We need a pneumatic rotary cylinder, one compact unit that lifts a part, turns it half round and sets it down. It's for small assembly-machine builders who now bolt a lift and a turntable together and run out of room. Lift and turn must work independently, in any order. It belongs in our 32 mm bore size: 25 mm stroke, 180° turn, each end of the turn adjustable by 5°. The load is a 2 kg round part, up to 50 mm across and centred on the rod. Top speeds are 500 mm/s and 450°/s. The lift has to land softly at both ends, adjustable on the machine. At 0.5 MPa we rate the turn at 1.02 N·m after friction. Free play at the rod, held at either end of the turn, must stay under 2.5°.

Air is dry and unlubricated, 0.15 to 0.7 MPa, and it must still turn at the bottom of that range. Indoors, 0 to 60 °C. Keep it within 100 x 160 mm in plan, 250 mm tall with the rod down, and under 2.5 kg. It mounts by a flange around the rod, four M5 screws on 75 x 60 mm. Some customers brace it from the side instead, with three M6 screws in a row at 20 mm pitch, 7 mm of thread. The rod ends in a 12 mm round for a clamping bush, with at least 30 mm clear of the flange when down. Air ports are Rc 1/8. Customers add their own magnetic position switches later, on both motions, so leave places for them.

We'll make about 1,000 a year. We're a turning and milling shop. We can have tooling made for small or simple pieces, but not for casting a housing. One fitter builds each unit by hand, and I don't want him picking shims.

---

## What the load asks for

- **Lift.** A 32 mm bore has 804 mm², so it pushes 402 N at 0.5 MPa and 563 N at 0.7 MPa, and still 121 N at 0.15 MPa. The load weighs 20 N, so thrust is ample. Landing is the harder problem.
- **Turn.** A 2 kg disc 50 mm across has ½ × 2 × 0.025² = 0.00063 kg·m². At 450°/s (7.85 rad/s) it brings 0.019 J to the stop. I set the stops' limit at 0.023 J.
- **Torque.** 1.02 N·m must remain after seal friction, and seals take their largest share at low pressure.
- **Play.** On a hexagon about 12 mm across flats, 2.5° in all (±0.022 rad) allows only 0.022 × 2.7 = 0.06 mm of clearance per face.

## One rod, two motions

| Choice | Option | At the brief's limits | Result |
|---|---|---|---|
| Where the turn acts | Rotary unit carried on the lifting rod | Adds over 0.5 kg to the moving load, and its hoses move | Out |
| | Driver from below, inside a hollow rod | With 2 mm walls the driver is 8 mm across flats; play is about 2° nominal and nearly 3° with tolerances | Out |
| | Hexagonal rod sliding through a fixed pinion | 12.2 mm across flats, 1.3° nominal | Chosen |
| What turns the pinion | One rack, 20 mm bore | Tooth play of 0.12 mm at 10 mm radius adds 0.7° to a worst 1.9° | Out |
| | Vane | Straight edges and corners to seal; adjustable stops need a separate arm | Out |
| | Two opposed racks, 14 mm bore | Air holds the teeth together at the stops | Chosen |
| Piston and rod | Fixed together | Pressed on a cover by 402 N, friction is 402 × 0.15 × 14.8 mm = 0.89 N·m | Out |
| | Rod turns in the piston | Needle bearings take the thrust; only a bush and an O-ring rub | Chosen |

The cylinder is at the bottom and the rotary unit lies across the top, under the flange. Heights add up to 28 (head cover) + 60.5 (tube) + 36 (rod cover) + 16.5 (stepped block) + 34 (rotary body) = 175 mm. The flange adds 10 mm and the rod stands 38 mm above it.

## Getting 1.02 N·m out of two small racks

Each rack piston has 154 mm². On a pitch radius of 10 mm, two give 2 × 154 × 0.5 × 10 = 1.54 N·m at 0.5 MPa. I estimate 0.47 N·m of friction, which leaves 1.07. At 0.15 MPa, about 0.17 of 0.46 N·m is left. U-cups keep preload friction down.

The pinion is module 1 with 20 teeth. A profile shift of 0.5 leaves 2.36 mm of metal between tooth root and hexagon corner. Without the shift it would be 1.86 mm, less than a tooth's depth. A 6903 bearing below locates the pinion, and a 6803 above floats.

The racks travel 31.4 mm for 180°. Two M8 x 1 bolts stop them, and one turn moves an end by 5.7°. At a stop, one rack sits on its bolt while the other presses the pinion against it, so only the hexagon's clearance is felt.

## Letting the rod turn while air pushes it

The rod turns between two AXK1024 needle thrust bearings inside the piston, one for each direction. The stack has 0.3 mm of end play, so the rod screw clamps the cushion ring to the rod and never the bearings. The fitter chooses no shim. The price is that the load can shift by that play. A bronze bush guides the rod in the piston and retains its O-ring.

The hexagon also runs through the rod seal, so that seal must turn with it. The moulded packing sits in a packing guide turned by a sintered hexagon guide. Air pushes this group upward with (491 − 129) mm² × 0.7 MPa = 253 N, which an AXK2035 thrust bearing carries. A needle bearing guides it sideways.

## Landing softly

At 500 mm/s, the load, rod and piston (about 2.3 kg) carry 0.29 J. A 16 mm cushion ring on each side of the piston enters a floating seal and traps air over about the last 7 mm. The air leaves past an adjustable needle. On the return stroke, air flows round the seal. The covers are the stops.

## Materials and processes at 1,000 a year

| Pieces | Material | Process and what it asks |
|---|---|---|
| Tube, head and rod covers | 6063-T6 | Extruded, bored or turned; constant outside section |
| Rotary body | 6063-T6 | Extruded, bores reamed; switch slots and air passages run end to end |
| Stepped block, end cover, port cover, plate | 6061-T6 | Milled; drillings reachable from outside |
| Piston, collars, packing guide, bearing collar, steadying cover | 6061-T6 | Turned; related diameters in one chucking where they must run true |
| Rod, racks | 420 stainless | Turned; rod ground, rack teeth cut; hardened |
| Pinion | 42CrMo4 | Turned, broached, hobbed, hardened, journals ground |
| Hexagon guide | Sintered steel | Pressed; lead-ins end in a land for the punches |
| Cushion rings, valve bodies | 11SMnPb30 | Turned, nickel plated |
| Needles; bush | 303 stainless; phosphor bronze | Turned |
| Rod packing, shaped seal | NBR | Compression moulded |
| Wear rings, switch spacers | Acetal | Injection moulded; small tools |
| Switch nuts | DC01 | Laser cut and tapped |
| Flange | S235 | Milled, nickel plated |

Bearings, standard seals, magnets, screws, plugs and fittings are bought.

## Air without outside cross-pipes

Each rotary port feeds the chamber behind it. A channel in the plate and a long passage in the body carry the same air to the other rack's far chamber. The unit needs four air lines, two per motion, and has no cables. The lift ports have push-in fittings for 4 mm tube.

The piston and racks carry magnets. The tube has three slotted rails for switches. The rotary body has a slot on each side, and the left one holds two switch mounts. Their nuts go in before the covers, which close the slot's wide part.

## Building and servicing it

1. Build the piston on the rod; check that it spins freely.
2. Stack head cover, tube, piston, rod cover, packing guide, thrust bearing and stepped block. Tighten four M6 tie bolts.
3. Build the rotary unit separately. Two 2 mm setting pins hold the racks while the pinion goes in.
4. Lower it over the hexagon, screw it to the block and add the flange.

To renew the rod packing, take off the rotary unit and block and lift out the packing guide. The packing comes out through its lower mouth; the hexagon guide stays pressed in.

## Check against the brief

| Target | Verdict |
|---|---|
| 32 mm bore, 25 mm stroke, independent motions | Met: 60.5 − 2 × 5 − 25.5 = 25 mm of stroke; the hexagon stays in the pinion over the full stroke |
| 180°, 5° adjustment each end | Met: 5° takes 0.87 mm of rack travel, and 1.04 mm is free before the plate |
| 1.02 N·m at 0.5 MPa; turns at 0.15 MPa | To be tested; estimates 1.07 and 0.17 N·m |
| 500 mm/s and 450°/s | To be tested with the customer's valves and tube |
| 2 kg load on the rotary stops | To be tested; 0.019 J against 0.023 J |
| Soft, adjustable lift landing | To be tested |
| Play under 2.5° | 1.3° nominal, 1.9° estimated worst; to be tested |
| 100 x 160 x 250 mm | Met bare: 90 x 145.3 x 223 mm, angle bolts at their outer setting, no fittings in the rotary ports. Missed with the lift ports' fittings there too: 145.3 + 16.4 = 161.7 mm. Angle bolts 25 mm long instead of 30 would make it 156.7 mm |
| Under 2.5 kg | Met: 2.1 kg |
| Flange, side holes, rod end, ports | Met: M5 clearance holes on 75 x 60 mm; three M6 at 20 mm pitch, 7 mm of thread; Rc 1/8; 38 mm of 12 mm round rod is clear |
| Places for switches | Met: rails on the tube, two mounts on the rotary body; switching points to be tested |
| Dry air to 0.7 MPa, 0 to 60 °C | Greased for life; leakage and wear to be tested |
| 1,000 a year, no casting tools, no shims | Tools and shims met: housings are extruded or milled, and fixed end plays of 0.1 to 0.5 mm replace shims. The yearly number isn't shown: machine and fitter's hours must be worked out, and suppliers found for broaching, hobbing, hardening and grinding |

The turn has no cushion. A load that is still accelerating when it arrives can exceed the stops' limit, so the outside speed controls must hold 450°/s. The rod has no wiper, which suits clean indoor use only. The brief says just "indoors", so we must ask the buyer about dust; if there is any, the steadying cover needs a wiper that turns with the hexagon. The steel flange is about 0.43 kg of the 2.1.

design.py (build123d, millimetres) builds the pieces and their assembly, and ends with product, the parts list, where each made piece names the folder of its shop programs. Its other words: bodies: what moves as one, the first standing still; joins: how the copies of a body hold; joints: a tree, each at 0 in the pose drawn; after: joints that move first; holds_by: the pair that keeps a setting, or hand, or load; stops: copies that meet at the end of a range; couples: gears, screws, belts and cables; order: each copy with the way it comes from, and how far; show: about six seconds of the product at work; stands: false if it is held, hung or bolted down; mounted: what a wall, door or bench holds; comes_out: pulls right out; yearly: how many are made in a year; spec: the ratings, loads, sizes and flows of such a product; turn: leaves its place by turning; drives: what moves each axis; tools: tool points with their payload. Part 1 of 2:

FILE: design.py
"""Pneumatic rotary cylinder: 32 mm bore, 25 mm stroke, 180 degrees, flange mount, air cushions."""

import math

from build123d import *


UP = (Align.CENTER, Align.CENTER, Align.MIN)
DOWN = (Align.CENTER, Align.CENTER, Align.MAX)
LEAD = 0.5  # lead-in chamfer of bores and spigots
EDGE = 0.3  # broken edge
RAMP = 30  # slope of a seal's lead-in, from the axis
FIT = 0.05  # a pilot's clearance, taken off the spigot
PRESS = 0.04  # interference of the hexagon guide in the packing guide
SEAT = 0.01  # interference of a bearing on its shaft, m5
CUP_SEAT = 0.03  # interference of a drawn cup in light metal, R7
POINT = 140  # point angle of the drills
RING_GROOVE = 2.15  # groove width for O-rings of 1.5 cord
RING_DEPTH = 1.2  # gland depth for O-rings of 1.5 cord at rest: 20% squeeze
RUN_DEPTH = 1.3  # and for the one in which the rod turns: 13% squeeze
U_CUP_DEPTH, U_CUP_H, U_CUP_LIP = 1.5, 2, 0.2  # pneumatic U-cups: gland depth, height, and how far each thin lip is bent in
SMALL_DEPTH = 0.8  # gland depth for O-rings of 1 cord: 20% squeeze

# Threads: major diameter, pitch, core drill
M2_5, M3, M4, M5, M6 = (2.5, 0.45, 2.05), (3, 0.5, 2.5), (4, 0.7, 3.3), (5, 0.8, 4.2), (6, 1, 5)
M4_FINE, M6_FINE, M8_FINE = (4, 0.5, 3.5), (6, 0.5, 5.5), (8, 1, 7)
RC_1_8 = (9.728, 0.907, 8.6)  # ISO 7-1 Rc 1/8 air port; its 1:16 taper is left off
CLEAR = {3: 3.4, 4: 4.5, 5: 5.5, 6: 6.6}

# Cylinder section
BORE, STROKE = 32, 25
SIDE, CORNER = 45, 2.3
FACE = 20  # axis to the sunk faces between the corner lobes
FACE_HALF, LOBE_FROM = 11.5, 14.5
TIE_PITCH = 34
HEAD_H, TUBE_L, ROD_COVER_H, BLOCK_H = 28, 60.5, 36, 16.5
FOOT_D, FOOT_H = 37.5, 6
RAIL_W, RAIL_GAP, RAIL_EDGE = 8.4, 4.4, 0.4
RAIL_SLOT, RAIL_SLOT_H, RAIL_LIP = 5.8, 2, 1  # undercut for a switch's square nut, DIN 562 M3 (5.5 x 1.8)
BOSS_X, BOSS_W = 27, 18
SIDE_HOLE_TOP, SIDE_HOLE_PITCH, MOUNT_DEPTH = 61, 20, 7  # 3 x M6 side mounting, from the rotary body down
SPIGOT_H, GASKET_AT = 5, 1.2
RELIEF_D, RELIEF_H = 28.6, 0.6  # lets air onto the piston at the end of its stroke
CHAMBER_D, CHAMBER_FLOOR = 17.5, 9  # cushion chamber
CUSHION_GROOVE_D, CUSHION_GROOVE_W, CUSHION_LIP = 22, 4.15, 2
HEAD_PORT_Z, ROD_PORT_Z, PORT_DEPTH = 15, 9, 7
VALVE_TAP, VALVE_DEPTH, ORIFICE_D, BYPASS_D, BYPASS_AT = 8.3, 9.5, 1.5, 2, 12.8
Z_TUBE = HEAD_H
Z_ROD_COVER = Z_TUBE + TUBE_L
Z_BLOCK = Z_ROD_COVER + ROD_COVER_H
Z_ROTARY = Z_BLOCK + BLOCK_H

# Stepped block
EAR_L, EAR_H, EAR_CORNER, EAR_BEVEL, EAR_ROUND, EAR_ROOT = 70, 12.5, 1.5, 2.5, 2, 1
BEVEL_CUTTER, BEVEL_END = 8, 25.6  # the ears' bevels run out short of the square
EAR_SCREW_X, EAR_SCREW_Y, EAR_SINK_D, EAR_SINK_H = 9.5, 28.5, 10.5, 7.5
BLOCK_SPIGOT_H, BLOCK_HOLE_D = 3, 24

# Rod and piston
HEX_AF = 12.2
HEX_R, HEX_HOLE_R = 1.5, 1.2  # corner radius of the rod's hexagon, and of the holes that it slides in
HEX_HOLE_AF, GUIDE_HOLE_AF = 12.26, 12.35  # broached in the pinion, for 1.3 to 1.9 degrees of backlash; sintered in the guide
ROD_D, ROD_TIP, ROD_END_L = 12, 223, 40
JOURNAL_D, ROD_TAP = 10, 13
PISTON_D = 31.7
PISTON_H = TUBE_L - 2 * SPIGOT_H - STROKE
Z_PISTON = Z_TUBE + SPIGOT_H
PISTON_SEAL = (27.7, 2.5, 3.15)  # groove: diameter, height, width
PISTON_MAGNET = (26, 9.5, 4.15)
PISTON_BAND = (29, 15.5, 6)
# The rod turns in the piston between two needle thrust bearings. Each bears about 25 kN at rest, against 510 N of air and 5 kN from an uncushioned stop
AXK1024, RACE_T, END_PLAY = (10, 24, 2), 1, 0.3  # bore, outside, width; race rings; the rod's end play, which keeps the rod screw from clamping the bearings
COLLAR_D, COLLAR_H = 23.5, 4  # backs a race ring over its whole track
SWIVEL_ROOM_D, PISTON_HOLE_D = 24.3, 10.3
SWIVEL_ROOM_H = COLLAR_H + AXK1024[2] + 2 * RACE_T
RETAINER_D, RETAINER_H, RETAINER_PRESS, RETAINER_SUNK = 15, 5.2, 0.03, 0.1
SWIVEL_RING_D = JOURNAL_D + 2 * RUN_DEPTH
WEB_TOP = PISTON_H - SWIVEL_ROOM_H
RETAINER_SEAT = WEB_TOP - RETAINER_SUNK - RETAINER_H
CUSHION_D, CUSHION_L, CUSHION_NOSE_D, CUSHION_NOSE_L = 16, 14, 14.6, 2.5
CUSHION_SEAT_H, CUSHION_SINK_D, CUSHION_SINK_H = 4, 9, 5.5
JOURNAL_L = CUSHION_L + PISTON_H + END_PLAY + CUSHION_SEAT_H
Z_HEX = Z_PISTON + PISTON_H + CUSHION_L
Z_ROD = Z_HEX - JOURNAL_L

# Rod packing and its turning guide
HOLDER_D, HOLDER_H = 25, 13  # the packing guide's bore in the rod cover, and its height
HOLDER_PLAY, HOLDER_FLOAT, HOLDER_LEAD = 0.5, 0.5, 0.8
HOLDER_RIM_D, HOLDER_RIM_H, HOLDER_FLOOR = 34, 2.5, 2
HOLDER_HOLE_D, HOLDER_HOLE_LEAD = 17.4, 1  # the packing goes in and comes out through this mouth
HOLDER_SEAL = (HOLDER_D - 2 * U_CUP_DEPTH, 3, RING_GROOVE)
PACKING_H, PACKING_ROOM, PACKING_SEAT_D = 3.6, 4, 19
PACKING_LIP, PACKING_LIP_T, PACKING_CUP_D, PACKING_CUP_H = 0.3, 1.2, 17.2, 2  # how far the lips are bent in; the inner lip's thickness; the cup
LUG_W, LUG_H, LUG_L, LUG_AT, LUG_PLAY, LUG_DRAFT = 2.2, 0.8, 2.2, 7.9, 0.1, 10  # two lugs on the packing's heel clock it to the guide
GUIDE_D, GUIDE_L, PUNCH_LAND = 20, 21.5, 0.15  # the hole's lead-ins end in a land, for the punches
HK2010, AXK2035 = (20, 26, 10), (20, 35, 2)
THRUST_ROOM_D, THRUST_ROOM_H = 35.5, 10
NEEDLE_SEAT_H = 11
Z_RACE = Z_BLOCK - BLOCK_SPIGOT_H - AXK2035[2] - 2 * RACE_T
Z_HOLDER = Z_RACE - HOLDER_H
HOLDER_FLOOR_Z = Z_HOLDER - HOLDER_FLOAT - Z_ROD_COVER

# Cushion valves
VALVE_WASHER_D, GASKET_T = 9, 0.5
VALVE_AF, VALVE_HEX_H = 7, 2.5
VALVE_SHANK, VALVE_NECK_D, VALVE_NECK_W, VALVE_THREAD, VALVE_BORE_D, VALVE_LEAD = 8, 5.3, 1.85, 4, 4.1, 0.35
VALVE_NECK = (VALVE_NECK_D, -GASKET_T - VALVE_NECK_W, VALVE_NECK_W)  # thread relief and O-ring groove in one
VALVE_SEAT_D = VALVE_NECK_D + 2 * SMALL_DEPTH
NEEDLE_OUT, NEEDLE_SLOT = 9, (0.6, 1)
NEEDLE_RELIEF, NEEDLE_GROOVE, NEEDLE_LAND_END = (3.3, -2.4, 1.1), (VALVE_BORE_D - 2 * SMALL_DEPTH, -4.9, 1.5), -5.9
NEEDLE_STEM_D, NEEDLE_CONE_AT, NEEDLE_TIP_D, NEEDLE_TIP = 2.2, -7.2, 0.6, -10.2
LOCK_AF, LOCK_H = 6, 2.2

# Rotary unit. Its section has x across and y up from the middle of the body; z runs toward the angle bolts.
BODY_W, BODY_H, BODY_L, BODY_R = 50, 34, 102, 1.5
COVER_W, COVER_T = 49, 15
BOLT_X, RACK_Y = 13, 1
RACK_X, RACK_BORE, RACK_LEAD = 12.5, 14, 0.4
WINDOW_D, WINDOW_L, WINDOW_OFFSET = 14.6, 24.6, 0.4  # a relief, set toward the pinion, takes the seals clear over its window's edges
TIMING_X, TIMING_Y, TIMING_D, TIMING_DEPTH = 14, 7, 2.05, 5  # holes for the 2 mm setting pins that hold the racks while the pinion goes in
DOWELS = [(10, 12.5), (0, -12.5)]  # set unevenly, so that plate and end cover go on one way only
DOWEL_D, DOWEL_L, DOWEL_DRILL, DOWEL_TIGHT, DOWEL_FREE = 3, 8, 2.8, 2.98, 3.03  # ISO 2338
GROOVE_X, GROOVE_W = 22, 8.6
SLOT_W, SLOT_H = 11.2, 1.8  # undercut for the switch nuts
SCREW_OFFSET, SCREW_Y, SCREW_SINK_D, SCREW_SINK_H = 5.5, 12.5, 7.6, 4.3
SCREW_TAP, EAR_TAP = 10.5, 8.5
PASSAGE_X, PASSAGE_Y, PASSAGE_D = 18, 12, 3
BORE_RING_D, BORE_RING_W, PASSAGE_RING_D = 17.3, 1.5, 5.4  # O-ring groove and seat, each a little under its ring's outside, to hold it
TOP_SCREW_X, TOP_SCREW_Y = 8, 28  # 4 x M5 top mounting
POCKET_D, POCKET_H = 12.5, 7  # air pocket round each angle bolt
PLUG_XS, PLUG_AT = (-11, 16.5), 6.5
PLUG_TAP, DRILLING_D, DRILLING_X, DRILLING_AT = 4.8, 2.3, -17.5, 5.5
BALL_D, BALL_HOLE_D, BALL_SEAT, BALL_SUNK = 2.5, 2.47, 3.2, 1.6
PORT_X = 13.5
PLATE_T, TONGUE_W = 5, 27
PLATE_RIM, PLATE_R, PLATE_PLAY, TONGUE_R, TOP_TONGUE_W = 1.3, 3, 0.1, 1.5, 20
CHANNEL_Y, CHANNEL_W, CHANNEL_H = 6.3, 2.5, 2.8
SEAL_ROOM_W, SEAL_W, SEAL_H, BRIDGE_W = 5.4, 1.2, 1.5, 1.8
Z_MID = Z_ROTARY + BODY_H / 2
Z_RACK = Z_MID + RACK_Y
Z_FLANGE = Z_ROTARY + BODY_H

# Racks and pinion: 2 x 154 mm2 x 0.5 MPa x 10 mm = 1.54 N m. The greased seals take 0.18 by their preload and 0.2 by the pressure,
# teeth, wear rings and bearings 0.09, which leaves 1.07 N m. At 0.15 MPa, 0.17 is left of 0.46; at 0.7 MPa, 1.59 of 2.16
SWING, TRIM = 180, 5
MODULE, TEETH, PRESSURE_ANGLE, BACKLASH = 1, 20, 20, 0.06
SHIFT = 0.5  # profile shift: it leaves a tooth's depth of rim over the hexagon's corners
PITCH_R = MODULE * TEETH / 2
TIP_R = PITCH_R + (1 + SHIFT) * MODULE
HALF_TRAVEL = PITCH_R * math.radians(SWING) / 2
RACK_D, RACK_L, RACK_FLAT_L, RACK_FLAT_R, RACK_GAPS = 13.7, 68.5, 53.8, 0.5, 15
RACK_CUP_D, RACK_CUP_H = 9.4, 1.5  # the angle bolt meets the floor of this cup
RACK_BAND, RACK_SEAL = (12, 27.7, 2.65), (RACK_BORE - 2 * U_CUP_DEPTH, 31.15, RING_GROOVE)  # grooves: diameter, from the middle, width
MAGNET_D, MAGNET_H, MAGNET_AT, MAGNET_SUNK = 4, 2, 9, 0.5
BAND_CLEAR, BAND_PLAY, BAND_SPLIT = 0.12, 0.2, 0.8
GEAR_W, GEAR_FACE_D, HEX_LEAD = 16, 19.4, 1.1
B6803, B6903 = (17, 26, 5, 19.9), (17, 30, 7, 21.2)  # bore, outside, width, inner ring
LOWER_HUB_L, UPPER_HUB_L, HUB_CLIP_D, CLIP_GROOVE_W = 9.5, 6, 16.2, 1.1  # DIN 471 17 x 1
Z_GEAR = Z_RACK - GEAR_W / 2
LOWER_SEAT = Z_GEAR - Z_ROTARY
UPPER_SEAT = Z_FLANGE - Z_GEAR - GEAR_W
BEARING_COLLAR_HOLE_D, BEARING_COLLAR_PILOT_H, BEARING_COLLAR_RELIEF = 20, 3, (25, 1.8)
LOWER_PLAY, UPPER_FLOAT = 0.1, 0.3  # the lower bearing locates the pinion, the upper one floats
BEARING_COLLAR_H = LOWER_SEAT - B6903[2] - LOWER_PLAY
STEADY_D, STEADY_H, STEADY_HOLE_D, STEADY_RELIEF = 42, 4.5, 14, (22.5, 2)
STEADY_SCREW_Y, STEADY_SINK_D, STEADY_SINK_H, STEADY_TAP = 16.8, 6, 2.5, 7
STEADY_SPIGOT_H = UPPER_SEAT - B6803[2] - UPPER_FLOAT
BOLT_L, WASHER_D, WASHER_T = 30, 16, 1.3
NUT_AF, NUT_H, NUT_FLANGE_D = 12, 6.5, 17.5

# Flange
FLANGE_W, FLANGE_L, FLANGE_T, FLANGE_CORNER, FLANGE_EDGE = 90, 75, 10, 3, 0.9
FLANGE_HOLES = (75, 60)  # for M5 screws
FLANGE_HOLE_D, FLANGE_PILOT_H, FLANGE_SINK_D, FLANGE_SINK_H = 22, 5, 9.5, 5.5

# Switch mounts
SWITCH_Y, SWITCH_SCREW_L = 21, 10
SWITCH_NUT, SWITCH_NUT_R = (10.8, 8, 1.5), 1
SPACER_W, SPACER_H, SPACER_HOLE_D, SPACER_DRAFT = 8, 4.8, 2.8, 1

TIES = [(sx * TIE_PITCH / 2, sy * TIE_PITCH / 2) for sx in (-1, 1) for sy in (-1, 1)]
EAR_SCREWS = [(sx * EAR_SCREW_X, sy * EAR_SCREW_Y) for sx in (-1, 1) for sy in (-1, 1)]
TOP_SCREWS = [(sx * TOP_SCREW_X, sy * TOP_SCREW_Y) for sx in (-1, 1) for sy in (-1, 1)]
STEADY_SCREWS = [(0, s * STEADY_SCREW_Y) for s in (-1, 1)]
FLANGE_BOLTS = [(sx * FLANGE_HOLES[0] / 2, sy * FLANGE_HOLES[1] / 2) for sx in (-1, 1) for sy in (-1, 1)]
SIDE_HOLES = [Z_ROTARY - SIDE_HOLE_TOP - k * SIDE_HOLE_PITCH - Z_TUBE for k in range(3)]
RACKS = [(s * RACK_X, RACK_Y) for s in (-1, 1)]
BOLTS = [(s * BOLT_X, RACK_Y) for s in (-1, 1)]
WINDOWS = [(s * (RACK_X - WINDOW_OFFSET), RACK_Y) for s in (-1, 1)]
TIMING_HOLES = [(s * TIMING_X, -s * TIMING_Y) for s in (-1, 1)]
PORTS = [(s * PORT_X, 0) for s in (-1, 1)]
PASSAGES = [(s * PASSAGE_X, -s * PASSAGE_Y) for s in (-1, 1)]
COVER_SCREWS = [(x + s * SCREW_OFFSET, s * SCREW_Y) for x, _ in BOLTS for s in (-1, 1)]


# ---------------------------------------------------------------- features


def turned(*points):
    """A body of revolution about z through (diameter, z) points."""
    with BuildPart(mode=Mode.PRIVATE) as part:
        with BuildSketch(Plane.XZ):
            Polygon(*[(d / 2, z) for d, z in points], align=None)
        revolve(axis=Axis.Z)
    return part.part


def ring(inner, outer, z, height):
    return turned((inner, z), (outer, z), (outer, z + height), (inner, z + height))


def groove(size):
    """The room of an outside groove, given as diameter, height and width."""
    d, z, width = size
    return ring(d, d + 10, z, width)


def sleeve(inner, outer, height, edge=EDGE):
    """A ring on z = 0 with all four edges chamfered."""
    e = 2 * edge
    return turned((inner + e, 0), (outer - e, 0), (outer, edge), (outer, height - edge), (outer - e, height), (inner + e, height), (inner, height - edge), (inner, edge))


def cone_height(d):
    return d / 2 / math.tan(math.radians(POINT / 2))


def drill_depth(thread, depth):
    """Full depth of the core hole under a blind thread."""
    return depth + 1.5 * thread[1] + 0.05


def ramp(step):
    """Length of a seal's lead-in that rises by step."""
    return step / math.tan(math.radians(RAMP))


def bored(d, depth, lead=0.0, point=False):
    """The room of a hole that runs down from z = 0."""
    mouth = [(d + 2 * lead, 0), (d, -lead)] if lead else [(d, 0)]
    return turned((0, 0), *mouth, (d, -depth), (0, -depth - point * cone_height(d)))


def seal_bore(d, depth, lead):
    """The room of a bore that runs down from z = 0, and that a seal enters over a ramp."""
    return turned((0, 0), (d + 2 * lead, 0), (d, -ramp(lead)), (d, -depth), (0, -depth))


def dowel_hole(d, depth):
    """The room of a blind hole that is reamed to d, and drilled a little deeper."""
    drilled = depth + 1
    return turned((0, 0), (d + 2 * EDGE, 0), (d, -EDGE), (d, -depth), (DOWEL_DRILL, -depth), (DOWEL_DRILL, -drilled), (0, -drilled - cone_height(DOWEL_DRILL)))


def tapped(thread, depth, drilled=None, point=True):
    """The room of a tapped hole that runs down from z = 0, with its core hole and countersink."""
    d, _, core = thread
    drilled = drilled or drill_depth(thread, depth)
    return turned((0, 0), (d + 0.4, 0), (d, -0.2), (d, -depth), (core, -depth), (core, -drilled), (0, -drilled - point * cone_height(core)))


def cut(room, points, normal=(0, 0, 1)):
    """Takes a hole's room out of the piece being built, at each point of a face that looks along normal."""
    with Locations(*[Plane(point, z_dir=normal) for point in points]):
        add(room, mode=Mode.SUBTRACT)


def at(points, z):
    return [(x, y, z) for x, y in points]


def hexagon(af, z, height, ends=(True, True)):
    """A hexagonal prism with the corners of its lower and upper end turned off at 30 degrees."""
    corners = af / math.cos(math.pi / 6) + 0.2
    flat = 0.96 * af
    drop = (corners - flat) / 2 * math.tan(math.pi / 6)
    low = [(flat, z), (corners, z + drop)] if ends[0] else [(corners, z)]
    high = [(corners, z + height - drop), (flat, z + height)] if ends[1] else [(corners, z + height)]
    with BuildPart(mode=Mode.PRIVATE) as part:
        with BuildSketch(Plane.XY.offset(z)):
            RegularPolygon(af / 2, 6, major_radius=False)
        extrude(amount=height)
        add(turned((0, z), *low, *high, (0, z + height)), mode=Mode.INTERSECT)
    return part.part


def hex_room(af, z, height):
    with BuildPart(mode=Mode.PRIVATE) as part:
        with BuildSketch(Plane.XY.offset(z)):
            RegularPolygon(af / 2, 6, major_radius=False)
        extrude(amount=height)
    return part.part


# ---------------------------------------------------------------- sections


def rounded_hexagon(af, radius):
    with BuildSketch(mode=Mode.PRIVATE) as sketch:
        RegularPolygon(af / 2, 6, major_radius=False)
        fillet(sketch.vertices(), radius)
    return sketch.sketch


def rod_outline(offset=0.0):
    """The rod's hexagon, or a line parallel to it."""
    return rounded_hexagon(HEX_AF + 2 * offset, HEX_R + offset)


def cylinder_outline(tube=False):
    """Corners of the cylinder's extruded section. The tube adds three switch rails and the mounting boss."""
    h = SIDE / 2
    lobe = [(h, CORNER - h), (h, -LOBE_FROM), (FACE, -FACE_HALF)]
    under = FACE + RAIL_SLOT_H
    top = under + RAIL_LIP
    rail = [(FACE, -RAIL_W / 2), (top - RAIL_EDGE, -RAIL_W / 2), (top, RAIL_EDGE - RAIL_W / 2), (top, -RAIL_GAP / 2), (under, -RAIL_GAP / 2), (under, -RAIL_SLOT / 2), (FACE, -RAIL_SLOT / 2)]
    boss = [(FACE, -BOSS_W / 2), (BOSS_X, -BOSS_W / 2)]
    points = []
    for quarter in range(4):
        half = lobe + ((rail if quarter else boss) if tube else [])
        side = half + [(x, -y) for x, y in reversed(half)]
        for _ in range(quarter):
            side = [(-y, x) for x, y in side]
        points += side
    return points


def rotary_outline():
    """Corners of the rotary body's extruded section; a third number is a corner's radius."""
    w, h = BODY_W / 2, BODY_H / 2
    slot = [(w, -GROOVE_W / 2), (GROOVE_X + SLOT_H, -GROOVE_W / 2), (GROOVE_X + SLOT_H, -SLOT_W / 2), (GROOVE_X, -SLOT_W / 2)]
    slot += [(x, -y) for x, y in reversed(slot)]
    right = [(w, -h, BODY_R), *[(x, y + RACK_Y) for x, y in slot], (w, h, BODY_R)]
    return right + [(-x, *rest) for x, *rest in reversed(right)]


def chamfered_rectangle(width, length, corner):
    with BuildSketch(mode=Mode.PRIVATE) as sketch:
        Rectangle(width, length)
        chamfer(sketch.vertices(), corner)
    return sketch.sketch


def cover_outline():
    with BuildSketch(mode=Mode.PRIVATE) as sketch:
        RectangleRounded(COVER_W, BODY_H, BODY_R)
    return sketch.sketch


def plate_outline(play=0.0, reach=0.0):
    """The plate, or with play and reach the room for it: two unequal tongues key it to the port cover."""
    half = BODY_H / 2 - PLATE_RIM + play
    with BuildSketch(mode=Mode.PRIVATE) as sketch:
        RectangleRounded(2 * (GROOVE_X + play), 2 * half, PLATE_R + play)
        Rectangle(TONGUE_W + 2 * play, BODY_H, align=(Align.CENTER, Align.MAX))
        Rectangle(TOP_TONGUE_W + 2 * play, BODY_H, align=(Align.CENTER, Align.MIN))
        roots = [v for v in sketch.vertices() if abs(abs(v.Y) - half) < 0.01 and abs(v.X) < TONGUE_W / 2 + 1]
        fillet(roots, TONGUE_R - play)
        Rectangle(BODY_W, BODY_H + 2 * reach, mode=Mode.INTERSECT)
    return sketch.sketch


def channel_lines():
    """Each cross channel runs from a port to the long passage in the far corner."""
    path = [(PORT_X, 0), (PORT_X - CHANNEL_Y, CHANNEL_Y), (PASSAGE_Y - CHANNEL_Y - PASSAGE_X, CHANNEL_Y), (-PASSAGE_X, PASSAGE_Y)]
    with BuildLine(mode=Mode.PRIVATE) as line:
        FilletPolyline(*path, radius=SEAL_ROOM_W)
    return [Wire(line.edges()).rotate(Axis.Z, turn) for turn in (0, 180)]


def channels(width):
    with BuildSketch(mode=Mode.PRIVATE) as sketch:
        for line in channel_lines():
            add(Face(line.offset_2d(width / 2)))
    return sketch.sketch


def pinion_outline():
    """Involute teeth, the first on +x."""
    alpha = math.radians(PRESSURE_ANGLE)
    base, root, tip = PITCH_R * math.cos(alpha), TIP_R - 2.25 * MODULE, TIP_R
    involute = lambda a: math.tan(a) - a
    thickness = MODULE * (math.pi / 2 + 2 * SHIFT * math.tan(alpha)) - BACKLASH
    half = lambda r: thickness / (2 * PITCH_R) + involute(alpha) - involute(math.acos(min(base / r, 1)))
    polar = lambda r, a: (r * math.cos(a), r * math.sin(a))
    radii = [base + (tip - base) * (k / 5) ** 2 for k in range(6)]
    step = 2 * math.pi / TEETH
    with BuildSketch(mode=Mode.PRIVATE) as sketch:
        with BuildLine():
            for a in (k * step for k in range(TEETH)):
                for s in (-1, 1):
                    Line(polar(root, a + s * half(base)), polar(base, a + s * half(base)))
                    Spline(*[polar(r, a + s * half(r)) for r in radii])
                ThreePointArc(polar(tip, a - half(tip)), polar(tip, a), polar(tip, a + half(tip)))
                ThreePointArc(polar(root, a + half(base)), polar(root, a + step / 2), polar(root, a + step - half(base)))
        make_face()
    return sketch.sketch


# ---------------------------------------------------------------- cylinder


def cover_spigot():
    """Spigot of a cylinder cover, standing on z = 0, with the groove of the tube gasket."""
    d = BORE - FIT
    with BuildPart(mode=Mode.PRIVATE) as part:
        add(turned((0, 0), (d, 0), (d, SPIGOT_H - LEAD), (d - 2 * LEAD, SPIGOT_H), (0, SPIGOT_H)))
        add(groove((BORE - 2 * RING_DEPTH, GASKET_AT, RING_GROOVE)), mode=Mode.SUBTRACT)
    return part.part


def cushion_chamber(depth):
    """The room that a cushion ring enters, down from the spigot's face, with the groove of its seal."""
    with BuildPart(mode=Mode.PRIVATE) as part:
        add(turned((0, 0), (RELIEF_D, 0), (RELIEF_D, -RELIEF_H), (CHAMBER_D + 2 * EDGE, -RELIEF_H), (CHAMBER_D, -RELIEF_H - EDGE), (CHAMBER_D, -depth), (0, -depth)))
        add(ring(0, CUSHION_GROOVE_D, -CUSHION_LIP - CUSHION_GROOVE_W, CUSHION_GROOVE_W))
    return part.part


def cover_passages(port_z, spigot_z, way):
    """Port at the back; at the front the valve seat, its orifice and the bypass from the spigot's face."""
    cut(tapped(RC_1_8, PORT_DEPTH, FACE - 6, point=False), [(0, FACE, port_z)], (0, 1, 0))
    cut(tapped(M6_FINE, VALVE_TAP, VALVE_DEPTH, point=False), [(0, -FACE, port_z)], (0, -1, 0))
    cut(seal_bore(VALVE_SEAT_D, VALVE_NECK_W, VALVE_LEAD), [(0, -FACE, port_z)], (0, -1, 0))
    cut(bored(ORIFICE_D, FACE - 6), [(0, -FACE, port_z)], (0, -1, 0))
    cut(bored(BYPASS_D, abs(spigot_z - port_z)), [(0, -BYPASS_AT, spigot_z)], (0, 0, way))


def make_head_cover():
    top = HEAD_H + SPIGOT_H
    with BuildPart() as part:
        with BuildSketch(Plane.XY.offset(FOOT_H)):
            Polygon(*cylinder_outline(), align=None)
            with Locations(*TIES):
                Circle(CLEAR[6] / 2, mode=Mode.SUBTRACT)
        extrude(amount=HEAD_H - FOOT_H)
        add(turned((0, 0), (FOOT_D - 2 * LEAD, 0), (FOOT_D, LEAD), (FOOT_D, FOOT_H), (0, FOOT_H)))
        with Locations((0, 0, HEAD_H)):
            add(cover_spigot())
        cut(cushion_chamber(top - CHAMBER_FLOOR), [(0, 0, top)])
        cover_passages(HEAD_PORT_Z, top, 1)
    return part.part


def make_tube():
    with BuildPart() as part:
        with BuildSketch():
            Polygon(*cylinder_outline(tube=True), align=None)
            with Locations(*TIES):
                Circle(CLEAR[6] / 2, mode=Mode.SUBTRACT)
        extrude(amount=TUBE_L)
        cut(bored(BORE, TUBE_L, LEAD), [(0, 0, TUBE_L)])
        cut(bored(BORE, 1, LEAD), [(0, 0, 0)], (0, 0, -1))
        cut(tapped(M6, MOUNT_DEPTH, point=False), [(BOSS_X, 0, z) for z in SIDE_HOLES], (1, 0, 0))
    return part.part


def make_rod_cover():
    with BuildPart() as part:
        with BuildSketch():
            Polygon(*cylinder_outline(), align=None)
            with Locations(*TIES):
                Circle(CLEAR[6] / 2, mode=Mode.SUBTRACT)
        extrude(amount=ROD_COVER_H)
        add(cover_spigot(), rotation=(180, 0, 0))
        cut(cushion_chamber(ROD_COVER_H), [(0, 0, -SPIGOT_H)], (0, 0, -1))
        cut(bored(THRUST_ROOM_D, THRUST_ROOM_H, EDGE), [(0, 0, ROD_COVER_H)])
        holder_room = ROD_COVER_H - THRUST_ROOM_H
        cut(seal_bore(HOLDER_D, holder_room - HOLDER_FLOOR_Z, HOLDER_LEAD), [(0, 0, holder_room)])
        cover_passages(ROD_PORT_Z, -SPIGOT_H, -1)
    return part.part


def ear_bevel_paths():
    """Where the tip of the bevel cutter runs along the ears' lower edges."""
    x = SIDE / 2 + LEAD
    return [((sx * x, sy * (EAR_L / 2 + BEVEL_CUTTER)), (sx * x, sy * BEVEL_END)) for sx in (-1, 1) for sy in (-1, 1)]


def step_outline(side, past):
    """The wall of the step under the front (-1) or back (+1) ear, carried on past the block's sides."""
    h = SIDE / 2
    return [(side * x, side * y) for x, y in ((-h - past, h - CORNER - past), (CORNER - h, h), (h - CORNER, h), (h + past, h - CORNER - past))]


def make_stepped_block():
    ear_z, pilot = BLOCK_H - EAR_H, THRUST_ROOM_D - FIT
    bevel = EAR_BEVEL + LEAD
    with BuildPart() as step:
        with BuildSketch():
            wall = step_outline(1, 5)
            Polygon(*wall, (wall[-1][0], EAR_L), (wall[0][0], EAR_L), align=None)
        extrude(amount=ear_z)
        fillet(step.edges().group_by(Axis.Z)[-1], EAR_ROOT)
    with BuildPart() as part:
        Box(SIDE, EAR_L, BLOCK_H, align=UP)
        for turn in (0, 180):
            add(step.part, rotation=(0, 0, turn), mode=Mode.SUBTRACT)
        fillet([e for e in part.edges().filter_by(Axis.X) if abs(e.center().Y) > EAR_L / 2 - 0.01 and e.center().Z < BLOCK_H - 1], EAR_ROUND)
        extrude(chamfered_rectangle(SIDE, EAR_L, EAR_CORNER), amount=BLOCK_H, mode=Mode.INTERSECT)
        for (x, far), (_, near) in ear_bevel_paths():
            with BuildSketch(Plane((x, near, ear_z), x_dir=(1, 0, 0), z_dir=(0, -1, 0))):
                Polygon((-bevel - EAR_ROOT, -EAR_ROOT), (bevel + EAR_ROOT, -EAR_ROOT), (0, bevel), align=None)
            extrude(amount=near - far, mode=Mode.SUBTRACT)
            with Locations((x, near, ear_z - EAR_ROOT)):
                Cone(bevel + EAR_ROOT, 0, bevel + EAR_ROOT, align=UP, mode=Mode.SUBTRACT)
        add(turned((0, 0), (pilot, 0), (pilot, LEAD - BLOCK_SPIGOT_H), (pilot - 2 * LEAD, -BLOCK_SPIGOT_H), (0, -BLOCK_SPIGOT_H)))
        cut(bored(HK2010[1] - CUP_SEAT, NEEDLE_SEAT_H, LEAD), [(0, 0, -BLOCK_SPIGOT_H)], (0, 0, -1))
        cut(bored(BLOCK_HOLE_D, BLOCK_H, LEAD), [(0, 0, BLOCK_H)])
        cut(bored(M6[0], BLOCK_H, 0.2), at(TIES, 0), (0, 0, -1))
        cut(bored(CLEAR[6], EAR_H), at(EAR_SCREWS, BLOCK_H))
        cut(bored(EAR_SINK_D, ear_z + EAR_SINK_H), at(EAR_SCREWS, 0), (0, 0, -1))
    return part.part


def make_rod():
    tip = ROD_TIP - Z_ROD
    hex_to = tip - ROD_END_L
    with BuildPart() as part:
        add(turned((0, 0), (JOURNAL_D - 2 * LEAD, 0), (JOURNAL_D, ramp(LEAD)), (JOURNAL_D, hex_to), (ROD_D, hex_to), (ROD_D, tip - LEAD), (ROD_D - 2 * LEAD, tip), (0, tip)))
        with BuildSketch(Plane.XY.offset(JOURNAL_L)):
            add(rod_outline())
        extrude(amount=hex_to - JOURNAL_L)
        add(turned((ROD_D, hex_to), (ROD_D + 4, hex_to - 4), (ROD_D + 4, hex_to)), mode=Mode.SUBTRACT)  # lead-in for the packing
        cut(tapped(M5, ROD_TAP), [(0, 0, 0)], (0, 0, -1))
    return part.part


def make_piston():
    """A thrust bearing lies on each side of its web; the web holds the rod's O-ring and its retainer."""
    with BuildPart() as part:
        add(turned((0, 0), (PISTON_D - 2 * LEAD, 0), (PISTON_D, LEAD), (PISTON_D, PISTON_H - LEAD), (PISTON_D - 2 * LEAD, PISTON_H), (0, PISTON_H)))
        for size in (PISTON_SEAL, PISTON_MAGNET, PISTON_BAND):
            add(groove(size), mode=Mode.SUBTRACT)
        cut(bored(SWIVEL_ROOM_D, SWIVEL_ROOM_H, LEAD), [(0, 0, PISTON_H)])
        cut(bored(SWIVEL_ROOM_D, SWIVEL_ROOM_H, LEAD), [(0, 0, 0)], (0, 0, -1))
        cut(bored(RETAINER_D, WEB_TOP - RETAINER_SEAT, EDGE), [(0, 0, WEB_TOP)])
        cut(seal_bore(SWIVEL_RING_D, RING_GROOVE, EDGE), [(0, 0, RETAINER_SEAT)])
        cut(bored(PISTON_HOLE_D, PISTON_H), [(0, 0, PISTON_H)])
    return part.part


def make_seal_retainer():
    """Closes the O-ring's room in the piston, and is the bush in which the rod turns."""
    with BuildPart() as part:
        add(sleeve(JOURNAL_D + FIT, RETAINER_D + RETAINER_PRESS, RETAINER_H))
    return part.part


def make_collar():
    with BuildPart() as part:
        add(sleeve(JOURNAL_D + FIT, COLLAR_D, COLLAR_H))
    return part.part


def cushion_blank():
    """A cushion ring's outside: its back on z = 0, its tapered nose up."""
    return turned((0, 0), (CUSHION_D - 2 * EDGE, 0), (CUSHION_D, EDGE), (CUSHION_D, CUSHION_L - CUSHION_NOSE_L), (CUSHION_NOSE_D, CUSHION_L), (0, CUSHION_L))


def make_rod_cushion_ring():
    with BuildPart() as part:
        add(cushion_blank())
        cut(bored(JOURNAL_D + FIT, CUSHION_L, EDGE), [(0, 0, CUSHION_L)])
    return part.part


def make_head_cushion_ring():
    with BuildPart() as part:
        add(cushion_blank())
        cut(bored(JOURNAL_D + FIT, CUSHION_SEAT_H, EDGE), [(0, 0, 0)], (0, 0, -1))
        cut(bored(CUSHION_SINK_D, CUSHION_SINK_H), [(0, 0, CUSHION_L)])
        cut(bored(CLEAR[5], CUSHION_L), [(0, 0, CUSHION_L)])
    return part.part


def make_packing_guide():
    d, rim = HOLDER_D - HOLDER_PLAY, HOLDER_H - HOLDER_RIM_H
    with BuildPart() as part:
        add(turned((0, 0), (d - 2 * LEAD, 0), (d, LEAD), (d, rim), (HOLDER_RIM_D, rim), (HOLDER_RIM_D, HOLDER_H - EDGE), (HOLDER_RIM_D - 2 * EDGE, HOLDER_H), (0, HOLDER_H)))
        add(groove(HOLDER_SEAL), mode=Mode.SUBTRACT)
        cut(bored(GUIDE_D - PRESS, HOLDER_H - HOLDER_FLOOR - PACKING_ROOM, LEAD), [(0, 0, HOLDER_H)])
        cut(bored(PACKING_SEAT_D, HOLDER_H - HOLDER_FLOOR), [(0, 0, HOLDER_H)])
        cut(seal_bore(HOLDER_HOLE_D, HOLDER_H, HOLDER_HOLE_LEAD), [(0, 0, 0)], (0, 0, -1))
    return part.part


def guide_hole(offset=0.0):
    return rounded_hexagon(GUIDE_HOLE_AF + 2 * offset, HEX_HOLE_R + offset)


def lug(length, play=0.0):
    """A lug of the packing along y, standing on z = 0; with play, its slot in the guide."""
    with BuildPart(mode=Mode.PRIVATE) as part:
        with BuildSketch(Plane.XZ):
            Trapezoid(LUG_W + 2 * play, LUG_H + 2 * play, 90 - LUG_DRAFT, align=(Align.CENTER, Align.MIN))
        extrude(amount=length / 2, both=True)
    return part.part


def make_hexagon_guide():
    """The anti-rotation guide: the rod's hexagon turns it, and it turns the packing."""
    with BuildPart() as part:
        Cylinder(GUIDE_D / 2, GUIDE_L, align=UP)
        chamfer(part.edges().filter_by(GeomType.CIRCLE), EDGE)
        extrude(guide_hole(), amount=GUIDE_L, mode=Mode.SUBTRACT)
        for face, way in ((0, 1), (GUIDE_L, -1)):
            for z, offset in ((face, PUNCH_LAND + EDGE), (face + way * EDGE, PUNCH_LAND)):
                with BuildSketch(Plane.XY.offset(z)):
                    add(guide_hole(offset))
            loft(mode=Mode.SUBTRACT)
        add(lug(2 * GUIDE_D, LUG_PLAY), mode=Mode.SUBTRACT)
    return part.part


def make_rod_packing():
    """A U-packing whose even inner lip follows the rod's rounded hexagon; its cup looks down, toward the air."""
    lip = PACKING_LIP_T - PACKING_LIP
    with BuildPart() as cup:
        Cone(PACKING_CUP_D / 2, PACKING_CUP_D / 2 - EDGE, PACKING_CUP_H, align=UP)
        for z, offset in ((0, lip), (PACKING_CUP_H, lip + EDGE / 2)):
            with BuildSketch(Plane.XY.offset(z)):
                add(rod_outline(offset))
        loft(mode=Mode.SUBTRACT)
    with BuildPart() as part:
        Cone(PACKING_SEAT_D / 2 + PACKING_LIP, PACKING_SEAT_D / 2, PACKING_H, align=UP)
        for z, offset in ((0, -PACKING_LIP), (PACKING_H, 0)):
            with BuildSketch(Plane.XY.offset(z)):
                add(rod_outline(offset))
        loft(mode=Mode.SUBTRACT)
        add(cup.part, mode=Mode.SUBTRACT)
        with Locations(*[(0, s * LUG_AT, PACKING_H) for s in (-1, 1)]):
            add(lug(LUG_L))
    return part.part


def split_ring(inner, outer, height):
    with BuildPart() as part:
        add(ring(inner, outer, 0, height))
        Box(outer, BAND_SPLIT, height, align=(Align.MIN, Align.CENTER, Align.MIN), mode=Mode.SUBTRACT)
    return part.part


def wear_ring(size, bore):
    """A split guide band for a groove, running in a bore."""
    d, _, width = size
    return split_ring(d, bore - BAND_CLEAR, width - BAND_PLAY)


def make_piston_wear_ring():
    return wear_ring(PISTON_BAND, BORE)


def make_valve_body():
    """Its hexagon stands on z = 0."""
    d = M6_FINE[0]
    with BuildPart() as part:
        add(hexagon(VALVE_AF, 0, VALVE_HEX_H, (False, True)))
        add(turned((0, 0), (d, 0), (d, EDGE - VALVE_SHANK), (d - 2 * EDGE, -VALVE_SHANK), (0, -VALVE_SHANK)))
        add(groove(VALVE_NECK), mode=Mode.SUBTRACT)
        cut(bored(M4_FINE[0], VALVE_THREAD, 0.2), [(0, 0, VALVE_HEX_H)])
        cut(seal_bore(VALVE_BORE_D, VALVE_SHANK + VALVE_HEX_H - VALVE_THREAD, VALVE_LEAD), [(0, 0, -VALVE_SHANK)], (0, 0, -1))
    return part.part


def make_cushion_needle():
    """Its z = 0 lies in the cover's face, with the needle two turns open. Its seal land keeps it from being screwed right out."""
    d = M4_FINE[0]
    with BuildPart() as part:
        add(turned((0, NEEDLE_TIP), (NEEDLE_TIP_D, NEEDLE_TIP), (NEEDLE_STEM_D, NEEDLE_CONE_AT), (NEEDLE_STEM_D, NEEDLE_LAND_END), (d, NEEDLE_LAND_END),
                   (d, NEEDLE_OUT - LEAD), (d - 2 * LEAD, NEEDLE_OUT), (0, NEEDLE_OUT)))
        add(groove(NEEDLE_RELIEF), mode=Mode.SUBTRACT)
        add(groove(NEEDLE_GROOVE), mode=Mode.SUBTRACT)
        with Locations((0, 0, NEEDLE_OUT)):
            Box(2 * d, *NEEDLE_SLOT, align=DOWN, mode=Mode.SUBTRACT)
    return part.part


# ---------------------------------------------------------------- rotary unit


def on_body(points, side):
    """Points of the plan, on the rotary body's top (+1) or underside (-1)."""
    return [(x, side * BODY_H / 2, -y) for x, y in points]


def window_relief():
    """The room of a rack bore's relief about z = 0, with a ramp at each end."""
    half, step = WINDOW_L / 2, 1
    return turned((0, -half - ramp(step)), (WINDOW_D - 2 * step, -half - ramp(step)), (WINDOW_D, -half), (WINDOW_D, half), (WINDOW_D - 2 * step, half + ramp(step)), (0, half + ramp(step)))


def bore_ring_groove():
    return ring(BORE_RING_D - 2 * BORE_RING_W, BORE_RING_D, -SMALL_DEPTH, SMALL_DEPTH)


def make_rotary_body():
    up, down = (0, 1, 0), (0, -1, 0)
    with BuildPart() as part:
        with BuildSketch() as section:
            Polygon(*[p[:2] for p in rotary_outline()], align=None)
            fillet([v for v in section.vertices() if abs(v.Y) > BODY_H / 2 - 0.01], BODY_R)
            with Locations(*PASSAGES):
                Circle(PASSAGE_D / 2, mode=Mode.SUBTRACT)
        extrude(amount=BODY_L / 2, both=True)
        for s in (-1, 1):
            cut(seal_bore(RACK_BORE, BODY_L / 2, RACK_LEAD), at(RACKS, s * BODY_L / 2), (0, 0, s))
            cut(tapped(M4, SCREW_TAP), at(COVER_SCREWS, s * BODY_L / 2), (0, 0, s))
            cut(dowel_hole(DOWEL_TIGHT, DOWEL_L / 2), at(DOWELS, s * BODY_L / 2), (0, 0, s))
        cut(window_relief(), at(WINDOWS, 0))
        cut(bored(TIMING_D, BODY_H / 2 - RACK_Y), on_body(TIMING_HOLES, 1), up)
        cut(bored(B6803[1], BODY_H, LEAD), on_body([(0, 0)], 1), up)
        cut(bored(B6903[1], LOWER_SEAT, LEAD), on_body([(0, 0)], -1), down)
        cut(tapped(M5, MOUNT_DEPTH, point=False), on_body(TOP_SCREWS, 1), up)
        cut(tapped(M3, STEADY_TAP), on_body(STEADY_SCREWS, 1), up)
        cut(tapped(M6, EAR_TAP, point=False), on_body(EAR_SCREWS, -1), down)
    return part.part


def rotary_cover(way):
    """A rotary cover with its inner face on z = 0 and its outer face toward way."""
    with BuildPart(mode=Mode.PRIVATE) as part:
        extrude(cover_outline(), amount=way * COVER_T)
        chamfer(part.edges().group_by(Axis.Z)[-1 if way > 0 else 0], EDGE)
        with Locations(*[(s * (GROOVE_X + GROOVE_W / 2), RACK_Y, 0) for s in (-1, 1)]):
            Box(GROOVE_W, GROOVE_W, 2 * COVER_T, mode=Mode.SUBTRACT)
        cut(bored(CLEAR[4], COVER_T), at(COVER_SCREWS, way * COVER_T), (0, 0, way))
        cut(bored(SCREW_SINK_D, SCREW_SINK_H), at(COVER_SCREWS, way * COVER_T), (0, 0, way))
    return part.part


def drilling_depth(x, side):
    """Depth of a drilling from the end cover's top (+1) or underside (-1) that opens into an air pocket."""
    return BODY_H / 2 - side * RACK_Y - math.sqrt((POCKET_D / 2) ** 2 - (abs(x) - RACK_X) ** 2) + DRILLING_D / 2


def make_end_cover():
    inward = (0, 0, -1)
    plugs = [(x, -BODY_H / 2, PLUG_AT) for x in PLUG_XS]
    with BuildPart() as part:
        add(rotary_cover(1))
        cut(bored(M8_FINE[0], COVER_T, 0.2), at(BOLTS, COVER_T))
        cut(bored(POCKET_D, POCKET_H), at(RACKS, 0), inward)
        cut(bore_ring_groove(), at(RACKS, 0), inward)
        cut(dowel_hole(DOWEL_FREE, DOWEL_L / 2 + LEAD), at(DOWELS, 0), inward)
        cut(bored(PASSAGE_RING_D, SMALL_DEPTH), at(PASSAGES, 0), inward)
        cut(bored(PASSAGE_D, POCKET_H, point=True), at(PASSAGES, 0), inward)
        cut(tapped(M5, PLUG_TAP), plugs, (0, -1, 0))
        for plug in plugs:
            cut(bored(DRILLING_D, drilling_depth(plug[0], -1), point=True), [plug], (0, -1, 0))
        cut(bored(DRILLING_D, drilling_depth(DRILLING_X, 1), point=True), [(DRILLING_X, BODY_H / 2, DRILLING_AT)], (0, 1, 0))
        cut(bored(BALL_HOLE_D, BALL_SEAT, 0.2), [(DRILLING_X, BODY_H / 2, DRILLING_AT)], (0, 1, 0))
    return part.part


def make_port_cover():
    with BuildPart() as part:
        add(rotary_cover(-1))
        extrude(plate_outline(PLATE_PLAY, 2), amount=-PLATE_T, mode=Mode.SUBTRACT)
        cut(tapped(RC_1_8, PORT_DEPTH, point=False), at(PORTS, -COVER_T), (0, 0, -1))
        cut(bored(PASSAGE_D, COVER_T), at(PORTS, -COVER_T), (0, 0, -1))
    return part.part


def make_plate():
    """Its face on z = 0 seals on the body; its back carries the two cross channels."""
    with BuildPart() as part:
        extrude(plate_outline(), amount=-PLATE_T)
        cut(bored(CLEAR[4], PLATE_T), at(COVER_SCREWS, 0))
        cut(bored(DOWEL_FREE, PLATE_T, EDGE), at(DOWELS, 0))
        cut(bore_ring_groove(), at(RACKS, 0))
        cut(bored(PASSAGE_RING_D, SMALL_DEPTH), at(PASSAGES, 0))
        cut(bored(CHANNEL_W, PLATE_T), at(PORTS + PASSAGES, 0))
        with BuildSketch(Plane.XY.offset(-PLATE_T)):
            add(channels(SEAL_ROOM_W))
            Rectangle(BRIDGE_W, 2 * CHANNEL_Y)
        extrude(amount=RING_DEPTH, mode=Mode.SUBTRACT)
        with BuildSketch(Plane.XY.offset(-PLATE_T)):
            add(channels(CHANNEL_W))
        extrude(amount=CHANNEL_H, mode=Mode.SUBTRACT)
    return part.part


def make_shaped_seal():
    """Two loops, one round each cross channel, joined by a bridge."""
    with BuildPart() as part:
        with BuildSketch():
            add(channels(SEAL_ROOM_W - 2 * FIT))
            Rectangle(SEAL_W, 2 * CHANNEL_Y)
            add(channels(SEAL_ROOM_W - 2 * FIT - 2 * SEAL_W), mode=Mode.SUBTRACT)
        extrude(amount=SEAL_H)
    return part.part


RACK_PITCH_X = PITCH_R + SHIFT * MODULE - RACK_X
RACK_TIMING = (TIMING_X - RACK_X, -RACK_D / 2, HALF_TRAVEL - TIMING_Y)


def make_rack_piston():
    """Along z about its middle, with its teeth toward -x."""
    end, tip = RACK_L / 2, RACK_PITCH_X - MODULE
    slope = math.tan(math.radians(PRESSURE_ANGLE))
    half = (math.pi * MODULE / 2 + BACKLASH) / 2
    with BuildPart() as part:
        add(turned((0, -end), (RACK_D - 2 * EDGE, -end), (RACK_D, EDGE - end), (RACK_D, end - EDGE), (RACK_D - 2 * EDGE, end), (0, end)))
        for size in (RACK_BAND, RACK_SEAL):
            for flip in (0, 180):
                add(groove(size), rotation=(flip, 0, 0), mode=Mode.SUBTRACT)
        with BuildSketch(Plane.XZ):
            with Locations((tip, 0)):
                RectangleRounded(RACK_D, RACK_FLAT_L, RACK_FLAT_R, align=(Align.MAX, Align.CENTER))
        extrude(amount=RACK_D, both=True, mode=Mode.SUBTRACT)
        with BuildSketch(Plane.XZ):
            with GridLocations(0, math.pi * MODULE, 1, RACK_GAPS):
                Polygon(*[(RACK_PITCH_X + deep, s * (half - deep * slope)) for deep, s in ((-MODULE, 1), (-MODULE, -1), (1.25 * MODULE, -1), (1.25 * MODULE, 1))], align=None)
        extrude(amount=RACK_D, both=True, mode=Mode.SUBTRACT)
        for s in (-1, 1):
            cut(bored(RACK_CUP_D, RACK_CUP_H), [(0, 0, s * end)], (0, 0, s))
        cut(bored(MAGNET_D + 2 * FIT, MAGNET_H + MAGNET_SUNK), [(RACK_D / 2, 0, s * MAGNET_AT) for s in (-1, 1)], (1, 0, 0))
        cut(bored(TIMING_D, TIMING_DEPTH), [RACK_TIMING], (0, -1, 0))
    return part.part


def make_rack_wear_ring():
    return wear_ring(RACK_BAND, RACK_BORE)

def make_pinion():
    """The underside of its teeth lies on z = 0."""
    hub, tip = B6903[0] + SEAT, 2 * TIP_R
    bevel, top = (tip - GEAR_FACE_D) / 2, GEAR_W + UPPER_HUB_L
    with BuildPart() as part:
        add(turned((0, -LOWER_HUB_L), (hub - 2 * EDGE, -LOWER_HUB_L), (hub, EDGE - LOWER_HUB_L), (hub, 0), (GEAR_FACE_D, 0), (tip, bevel), (tip, GEAR_W - bevel),
                   (GEAR_FACE_D, GEAR_W), (hub, GEAR_W), (hub, top - EDGE), (hub - 2 * EDGE, top), (0, top)))
        add(groove((HUB_CLIP_D, -B6903[2] - CLIP_GROOVE_W, CLIP_GROOVE_W)), mode=Mode.SUBTRACT)
        cut(bored(HEX_AF, 2, HEX_LEAD), [(0, 0, top)])
        cut(bored(HEX_AF, 2, HEX_LEAD), [(0, 0, -LOWER_HUB_L)], (0, 0, -1))
        with BuildSketch():
            Circle(TIP_R + MODULE)
            add(pinion_outline(), mode=Mode.SUBTRACT)
        extrude(amount=GEAR_W, mode=Mode.SUBTRACT)
        with BuildSketch(Plane.XY.offset(-LOWER_HUB_L)):
            add(rounded_hexagon(HEX_HOLE_AF, HEX_HOLE_R))
        extrude(amount=LOWER_HUB_L + top, mode=Mode.SUBTRACT)
    return part.part


def make_bearing_collar():
    """Holds up the lower bearing, and centres the rotary body on the stepped block."""
    pilot, d, low, top = BLOCK_HOLE_D - FIT, B6903[1] - FIT, -BEARING_COLLAR_PILOT_H, BEARING_COLLAR_H
    with BuildPart() as part:
        add(turned((0, low), (pilot - 2 * LEAD, low), (pilot, low + LEAD), (pilot, 0), (d, 0), (d, top - EDGE), (d - 2 * EDGE, top), (0, top)))
        cut(bored(BEARING_COLLAR_HOLE_D, top - low), [(0, 0, top)])
        cut(bored(*BEARING_COLLAR_RELIEF), [(0, 0, top)])
    return part.part


def make_steadying_cover():
    d, low = B6803[1] - FIT, -STEADY_SPIGOT_H
    rim = STEADY_D - FIT
    with BuildPart() as part:
        add(turned((0, low), (d - 2 * EDGE, low), (d, low + EDGE), (d, 0), (rim, 0), (rim, STEADY_H - LEAD), (rim - 2 * LEAD, STEADY_H), (0, STEADY_H)))
        cut(bored(STEADY_HOLE_D, STEADY_H - low, LEAD), [(0, 0, STEADY_H)])
        cut(bored(*STEADY_RELIEF), [(0, 0, low)], (0, 0, -1))
        cut(bored(CLEAR[3], STEADY_H), at(STEADY_SCREWS, STEADY_H))
        cut(bored(STEADY_SINK_D, STEADY_SINK_H), at(STEADY_SCREWS, STEADY_H))
    return part.part


def make_flange():
    with BuildPart() as part:
        extrude(chamfered_rectangle(FLANGE_W, FLANGE_L, FLANGE_CORNER), amount=FLANGE_T)
        chamfer(part.edges().filter_by(Plane.XY), FLANGE_EDGE)
        cut(bored(CLEAR[5], FLANGE_T, EDGE), at(FLANGE_BOLTS, FLANGE_T))
        cut(bored(CLEAR[5], 1, EDGE), at(FLANGE_BOLTS, 0), (0, 0, -1))
        cut(bored(FLANGE_HOLE_D, FLANGE_T, LEAD), [(0, 0, FLANGE_T)])
        cut(bored(STEADY_D, FLANGE_PILOT_H, LEAD), [(0, 0, 0)], (0, 0, -1))
        cut(bored(CLEAR[5], FLANGE_T), at(TOP_SCREWS, FLANGE_T))
        cut(bored(FLANGE_SINK_D, FLANGE_SINK_H), at(TOP_SCREWS, FLANGE_T))
    return part.part


def switch_nut_outline():
    with BuildSketch(mode=Mode.PRIVATE) as sketch:
        RectangleRounded(*SWITCH_NUT[:2], SWITCH_NUT_R)
    return sketch.sketch


def make_switch_nut():
    with BuildPart() as part:
        extrude(switch_nut_outline(), amount=SWITCH_NUT[2])
        Hole(M2_5[0] / 2)
    return part.part


def make_switch_spacer():
    lean = SPACER_H * math.tan(math.radians(SPACER_DRAFT))
    with BuildPart() as part:
        with BuildSketch():
            Rectangle(SPACER_W, SPACER_W)
        with BuildSketch(Plane.XY.offset(SPACER_H)):
            Rectangle(SPACER_W - 2 * lean, SPACER_W - 2 * lean)
        loft()
        Cone(SPACER_HOLE_D / 2 + lean, SPACER_HOLE_D / 2, SPACER_H, align=UP, mode=Mode.SUBTRACT)
    return part.part


# ---------------------------------------------------------------- bought parts


def cap_screw(d, length):
    """ISO 4762."""
    head, key = {4: (7, 3), 5: (8.5, 4), 6: (10, 5)}[d]
    e = d / 10
    with BuildPart() as part:
        add(turned((0, -length), (d - 2 * e, -length), (d, e - length), (d, 0), (head, 0), (head, d - e), (head - 2 * e, d), (0, d)))
        add(hex_room(key, 0.45 * d, d), mode=Mode.SUBTRACT)
    return part.part


def pan_screw(d, length):
    """ISO 7045."""
    head, high = {2.5: (5, 2.1), 3: (5.6, 2.4)}[d]
    with BuildPart() as part:
        add(turned((0, -length), (0.76 * d, -length), (d, 0.12 * d - length), (d, 0), (head, 0), (head, high), (0, high)))
        fillet(part.edges().group_by(Axis.Z)[-1], 0.55 * high)
        with Locations((0, 0, high)):
            for turn in (0, 90):
                Box(d, 0.24 * d, 0.55 * high, rotation=(0, 0, turn), align=DOWN, mode=Mode.SUBTRACT)
    return part.part


def hex_nut(d, af, height):
    with BuildPart() as part:
        add(hexagon(af, 0, height))
        Hole(d / 2)
    return part.part


def plain_ring(inner, outer, height):
    with BuildPart() as part:
        add(ring(inner, outer, 0, height))
    return part.part


def bonded_seal(bore, lip, outer, height):
    """A seal washer's steel ring, and the rubber lip inside it, which is a quarter thicker."""
    with BuildPart() as rubber:
        add(ring(bore, lip, -height / 8, 1.25 * height))
    return plain_ring(lip, outer, height), rubber.part


def o_ring(bore, cord):
    with BuildPart() as part:
        Torus((bore + cord) / 2, cord / 2)
    return part.part


def u_cup(inner):
    """A pneumatic U-cup for a groove's diameter: its heel on z = 0, its lips up, toward the air."""
    outer, spread, lip, heel = inner + 2 * U_CUP_DEPTH, 2 * U_CUP_LIP, 0.8, 0.9
    middle = (inner + outer) / 2
    with BuildPart() as part:
        add(turned((inner, 0), (outer - 0.2, 0), (outer + spread, U_CUP_H - 0.3), (outer, U_CUP_H), (outer + spread - lip, U_CUP_H), (middle + 0.3, heel),
                   (middle - 0.3, heel), (inner - spread + lip, U_CUP_H), (inner, U_CUP_H), (inner - spread, U_CUP_H - 0.3)))
    return part.part


def dowel_pin():
    with BuildPart() as part:
        Cylinder(DOWEL_D / 2, DOWEL_L, align=UP)
        chamfer(part.edges().filter_by(GeomType.CIRCLE), EDGE)
    return part.part


def bearing_rings(size):
    bore, outside, width, split = size
    with BuildPart() as outer:
        add(ring(split + 0.4, outside, 0, width))
        chamfer(outer.edges().filter_by(GeomType.CIRCLE).group_by(Edge.length)[-1], EDGE)
    with BuildPart() as inner:
        add(turned((bore + 2 * EDGE, 0), (split, 0), (split, width), (bore + 2 * EDGE, width), (bore, width - EDGE), (bore, EDGE)))
    return inner.part, outer.part


def retaining_ring(inner, outer, lugs, gap):
    """DIN 471, 1 thick, with the lugs' holes on the diameter lugs."""
    with BuildPart() as part:
        with BuildSketch():
            Circle(outer / 2)
            Circle(inner / 2, mode=Mode.SUBTRACT)
            eyes = [(math.sqrt((lugs / 2) ** 2 - y * y), y) for y in (-gap / 2 - 1.6, gap / 2 + 1.6)]
            with Locations(*eyes):
                Circle(1.5)
                Circle(0.75, mode=Mode.SUBTRACT)
            Rectangle(outer, gap, align=(Align.MIN, Align.CENTER), mode=Mode.SUBTRACT)
        extrude(amount=1)
    return part.part


def cushion_seal():
    """A floating lip seal. Its pads, on z = 0, keep a way open for air that flows toward the piston."""
    pad, high, outer = 0.7, 3.3, CUSHION_GROOVE_D - 1
    with BuildPart() as part:
        add(turned((CHAMBER_D - 0.3, -pad), (outer, -pad), (outer, -high), (CUSHION_D + 0.6, -high), (CUSHION_D - 0.5, -high + 1), (CUSHION_D - 0.5, -high + 1.5)))
        with PolarLocations((CHAMBER_D + outer) / 4, 6):
            Cylinder(0.7, pad, align=DOWN)
    return part.part


def angle_bolt():
    d = M8_FINE[0]
    with BuildPart() as part:
        add(turned((0, -BOLT_L), (5.5, -BOLT_L), (d, 1.25 - BOLT_L), (d, -LEAD), (d - 2 * LEAD, 0), (0, 0)))
        add(hex_room(4, -5, 5), mode=Mode.SUBTRACT)
        cut(bored(4, 5, 0.4, point=True), [(0, 0, 0)])
    return part.part


def flanged_nut():
    with BuildPart() as part:
        add(turned((0, 0), (NUT_FLANGE_D, 0), (NUT_FLANGE_D, 1), (NUT_AF - 0.4, 2.4), (0, 2.4)))
        add(hexagon(NUT_AF, 1, NUT_H - 1, (False, True)))
        cut(bored(M8_FINE[0], NUT_H, EDGE), [(0, 0, NUT_H)])
    return part.part


def port_plug():
    with BuildPart() as part:
        add(hexagon(7, 0, 3.2, (False, True)))
        add(turned((0, 0), (M5[0], 0), (M5[0], -3.5), (4, -4), (0, -4)))
        with Locations((0, 0, 3.2)):
            Box(1, 10, 1.6, align=DOWN, mode=Mode.SUBTRACT)
    return part.part


def fitting_body():
    """Push-in fitting, R 1/8 to 4 mm tube; z = 0 lies in the cover's face."""
    d = RC_1_8[0]
    with BuildPart() as part:
        add(turned((0, -5), (d - 1.2, -5), (d, -4.4), (d, 10), (10.4, 10), (10.4, 12.5), (0, 12.5)))
        add(hexagon(11, 3, 7))
        cut(bored(6, 5), [(0, 0, 12.5)])
        add(ring(0, 7, 7.5, 1.5), mode=Mode.SUBTRACT)
        cut(bored(4, 12), [(0, 0, 12.5)])
        Hole(1.5)
    return part.part


def release_button():
    with BuildPart() as part:
        add(turned((4, 7.5), (7, 7.5), (7, 9), (6, 9), (6, 14), (10.2, 14), (10.2, 15.8), (9.2, 16.4), (4.8, 16.4), (4, 15.9)))
    return part.part


def steel_ball():
    with BuildPart() as part:
        Sphere(BALL_D / 2)
    return part.part
